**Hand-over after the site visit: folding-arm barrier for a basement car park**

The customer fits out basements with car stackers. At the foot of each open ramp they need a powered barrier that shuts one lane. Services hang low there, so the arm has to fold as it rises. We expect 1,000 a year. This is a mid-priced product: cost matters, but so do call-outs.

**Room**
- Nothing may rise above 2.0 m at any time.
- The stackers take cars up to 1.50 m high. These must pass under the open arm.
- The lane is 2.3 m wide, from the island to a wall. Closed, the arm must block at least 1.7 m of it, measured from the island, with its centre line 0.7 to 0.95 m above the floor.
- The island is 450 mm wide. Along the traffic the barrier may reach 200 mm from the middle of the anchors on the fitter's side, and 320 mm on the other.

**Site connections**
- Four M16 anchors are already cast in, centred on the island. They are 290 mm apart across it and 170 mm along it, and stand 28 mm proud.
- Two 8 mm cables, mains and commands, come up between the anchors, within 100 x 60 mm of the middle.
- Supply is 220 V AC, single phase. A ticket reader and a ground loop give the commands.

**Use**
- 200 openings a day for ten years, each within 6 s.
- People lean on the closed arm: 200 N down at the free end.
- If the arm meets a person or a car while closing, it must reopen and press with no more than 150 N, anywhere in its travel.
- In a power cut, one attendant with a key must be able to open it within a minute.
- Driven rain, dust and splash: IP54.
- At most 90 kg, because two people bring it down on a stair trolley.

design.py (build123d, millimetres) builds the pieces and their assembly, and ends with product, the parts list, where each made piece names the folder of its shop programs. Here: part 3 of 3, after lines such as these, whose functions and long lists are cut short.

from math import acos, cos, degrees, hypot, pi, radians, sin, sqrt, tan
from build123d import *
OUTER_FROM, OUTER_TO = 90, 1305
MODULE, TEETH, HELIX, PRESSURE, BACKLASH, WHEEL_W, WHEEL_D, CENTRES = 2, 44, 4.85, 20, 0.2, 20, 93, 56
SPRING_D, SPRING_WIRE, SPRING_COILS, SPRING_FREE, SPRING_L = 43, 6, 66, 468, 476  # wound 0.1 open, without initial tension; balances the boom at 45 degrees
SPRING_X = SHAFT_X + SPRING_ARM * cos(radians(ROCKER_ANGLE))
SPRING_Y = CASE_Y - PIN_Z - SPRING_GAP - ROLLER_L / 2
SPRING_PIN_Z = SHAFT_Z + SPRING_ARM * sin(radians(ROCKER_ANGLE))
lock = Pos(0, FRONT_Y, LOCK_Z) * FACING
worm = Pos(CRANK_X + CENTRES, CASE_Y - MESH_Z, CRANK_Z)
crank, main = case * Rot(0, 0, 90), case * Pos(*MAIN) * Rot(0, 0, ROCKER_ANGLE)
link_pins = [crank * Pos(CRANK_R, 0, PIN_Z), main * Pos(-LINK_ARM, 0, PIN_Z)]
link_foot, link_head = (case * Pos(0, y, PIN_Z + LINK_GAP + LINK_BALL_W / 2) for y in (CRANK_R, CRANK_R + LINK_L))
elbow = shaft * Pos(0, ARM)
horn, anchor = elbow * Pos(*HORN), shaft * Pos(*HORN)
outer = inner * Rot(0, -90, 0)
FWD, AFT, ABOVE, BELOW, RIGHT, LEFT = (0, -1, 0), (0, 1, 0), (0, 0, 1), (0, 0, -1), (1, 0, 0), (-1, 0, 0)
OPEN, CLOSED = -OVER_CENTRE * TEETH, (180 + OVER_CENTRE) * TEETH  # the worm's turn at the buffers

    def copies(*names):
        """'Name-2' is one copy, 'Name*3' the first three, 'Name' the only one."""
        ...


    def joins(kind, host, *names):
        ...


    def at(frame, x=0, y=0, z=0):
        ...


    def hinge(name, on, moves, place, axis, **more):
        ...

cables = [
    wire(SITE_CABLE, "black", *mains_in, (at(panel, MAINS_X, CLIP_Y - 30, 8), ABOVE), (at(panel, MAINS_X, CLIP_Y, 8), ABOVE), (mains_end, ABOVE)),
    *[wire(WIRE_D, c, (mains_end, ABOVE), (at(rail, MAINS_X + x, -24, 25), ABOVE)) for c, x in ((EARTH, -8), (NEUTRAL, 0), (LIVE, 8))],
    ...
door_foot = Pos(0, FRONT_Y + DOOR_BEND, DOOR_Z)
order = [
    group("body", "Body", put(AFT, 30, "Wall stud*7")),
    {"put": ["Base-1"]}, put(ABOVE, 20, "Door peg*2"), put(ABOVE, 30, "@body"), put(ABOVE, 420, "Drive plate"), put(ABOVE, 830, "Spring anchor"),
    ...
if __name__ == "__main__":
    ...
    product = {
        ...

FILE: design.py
        "joins": [
            *joins("weld", "Body", "Base", "Top frame", "Door lip*2", "Drive plate", "Spring anchor"),  # MIG, full seams where the rain reaches
            *joins("weld", "Base", "Door lip-1"), *joins("weld", "Top frame", "Door lip-2", "Drive plate"),
            *joins("weld", "Cover rim-1", "Cover rim-2", "Cover top", "Cover frame"), *joins("weld", "Cover rim-2", "Cover top", "Cover frame"),
            *joins("weld", "Base", "Door peg*2"),  # plug welds from below
            *joins("weld", "Door lip-2", "Cord hook-1"), *joins("weld", "Door", "Cord hook-2"),
            *joins("glue", "Door lip-2", "Door switch"), *joins("glue", "Door", "Switch magnet"),
            *joins("weld", "Holder", "Hub"), *joins("press", "Body", "Wall stud*7"),
            *joins("press", "Door", "Door stud"), *joins("press", "Cover frame", "Cover stud*2"), *joins("press", "Panel", "Panel stud*6"),
            *joins("glue", "Body", "Door gasket"), *joins("glue", "Top frame", "Cover gasket"),
            *joins("press", "Gearcase", "Stop pin*2", "Small bearing outer", "Worm seal", "Tip seal"), *joins("press", "Gear cover", "Lip seal"),
            *joins("press", "Worm", "Worm bearing inner"), *joins("press", "Crank shaft", "Worm wheel", "Crank bearing inner*2"),
            *joins("press", "Main shaft", "Shaft bearing inner*2", "Shaft seal"),
            *joins("press", "Stop pin-1", "Buffer-1"), *joins("press", "Stop pin-2", "Buffer-2"),  # these and the shaft seal are rubber, stretched on
            *joins("clamp", "Crank shaft", "Crank"), *joins("clamp", "Main shaft", "Rocker"),
            *joins("press", "Crank", "Link pin-1"), *joins("glue", "Link pin-1", "Magnet"), *joins("press", "Rocker", "Link pin-2", "Spring pin"),
            *joins("press", "Spring roller", "Roller bush"), *joins("press", "Bush housing", "Inner cheek*2", "Elbow bush*2"),
            *joins("glue", "Inner section", "End cap-1"), *joins("glue", "Outer section", "End cap-2"),
            *joins("glue", "Inner section", "Short reflector*4"), *joins("glue", "Outer section", "Long reflector*4"),
            *joins("snap", "Rail", "Mains terminal", "Breaker", "Power supply")],
        "joints": [
            hinge("motor", "frame", "worm", worm, ABOVE, range=[OPEN, CLOSED]),
            # The next five follow the motor and don't turn all round: crank and link 186 degrees, boom, elbow and rod 90
            hinge("crank", "frame", "crank", crank, AFT),
            hinge("link", "crank", "link", link_pins[0], AFT),
            hinge("boom", "frame", "inner", main, FWD),
            hinge("elbow", "inner", "outer", elbow, AFT),
            hinge("rod", "frame", "rod", anchor, FWD),  # a ball at each end, which moves in one plane
            # The door has no hinge: it tilts on its pegs, in the fitter's hand, and lifts off
            hinge("door", "frame", "door", door_foot, RIGHT, range=[0, 24], after={"lock": 90}, lifts_off=True, holds_by="hand"),
            hinge("lock", "door", "lock", lock, AFT, range=[0, 90])],
        "couples": [{"follows": "crank", "drive": "motor", "ratio": 1 / TEETH, "between": ["Worm wheel-1", "Worm-1"]}],
        "loops": [{"between": ["link", "inner"], "at": at(link_head), "axis": AFT},
                  {"between": ["rod", "outer"], "at": at(horn), "axis": AFT}],
        # From each limit sensor on, the motor creeps until the crank rests on its buffer
        "stops": [{"joint": "motor", "at": OPEN, "between": ["Crank-1", "Buffer-1"]},
                  {"joint": "motor", "at": CLOSED, "between": ["Crank-1", "Buffer-2"]}],
        "springs": [{"copy": "Balance spring-1", "from": ["frame", (SPRING_X, SPRING_Y, SPRING_PIN_Z - SPRING_L)],
                     "to": ["inner", (SPRING_X, SPRING_Y, SPRING_PIN_Z)]}],
        "cables": cables, "order": order, "stands": False, "mounted": copies("Base", "Floor anchor*4"),
        "show": [{"move": {"motor": CLOSED}, "seconds": 3.5}, {"move": {"motor": 0}, "seconds": 3.5}],
        "spec": {"volts": 220, "watts": 150, "ip": 54,
                 "work": [{"drive": "motor", "by": "motor", "out": "boom", "travel": 90, "newtons": 35000, "rated": 2900}],
                 "loads": [{"joint": "boom", "newton_metres": 60},
                           {"on": "Outer section-1", "newtons": 200, "way": BELOW, "at": at(outer, z=OUTER_TO - 20)}]}}
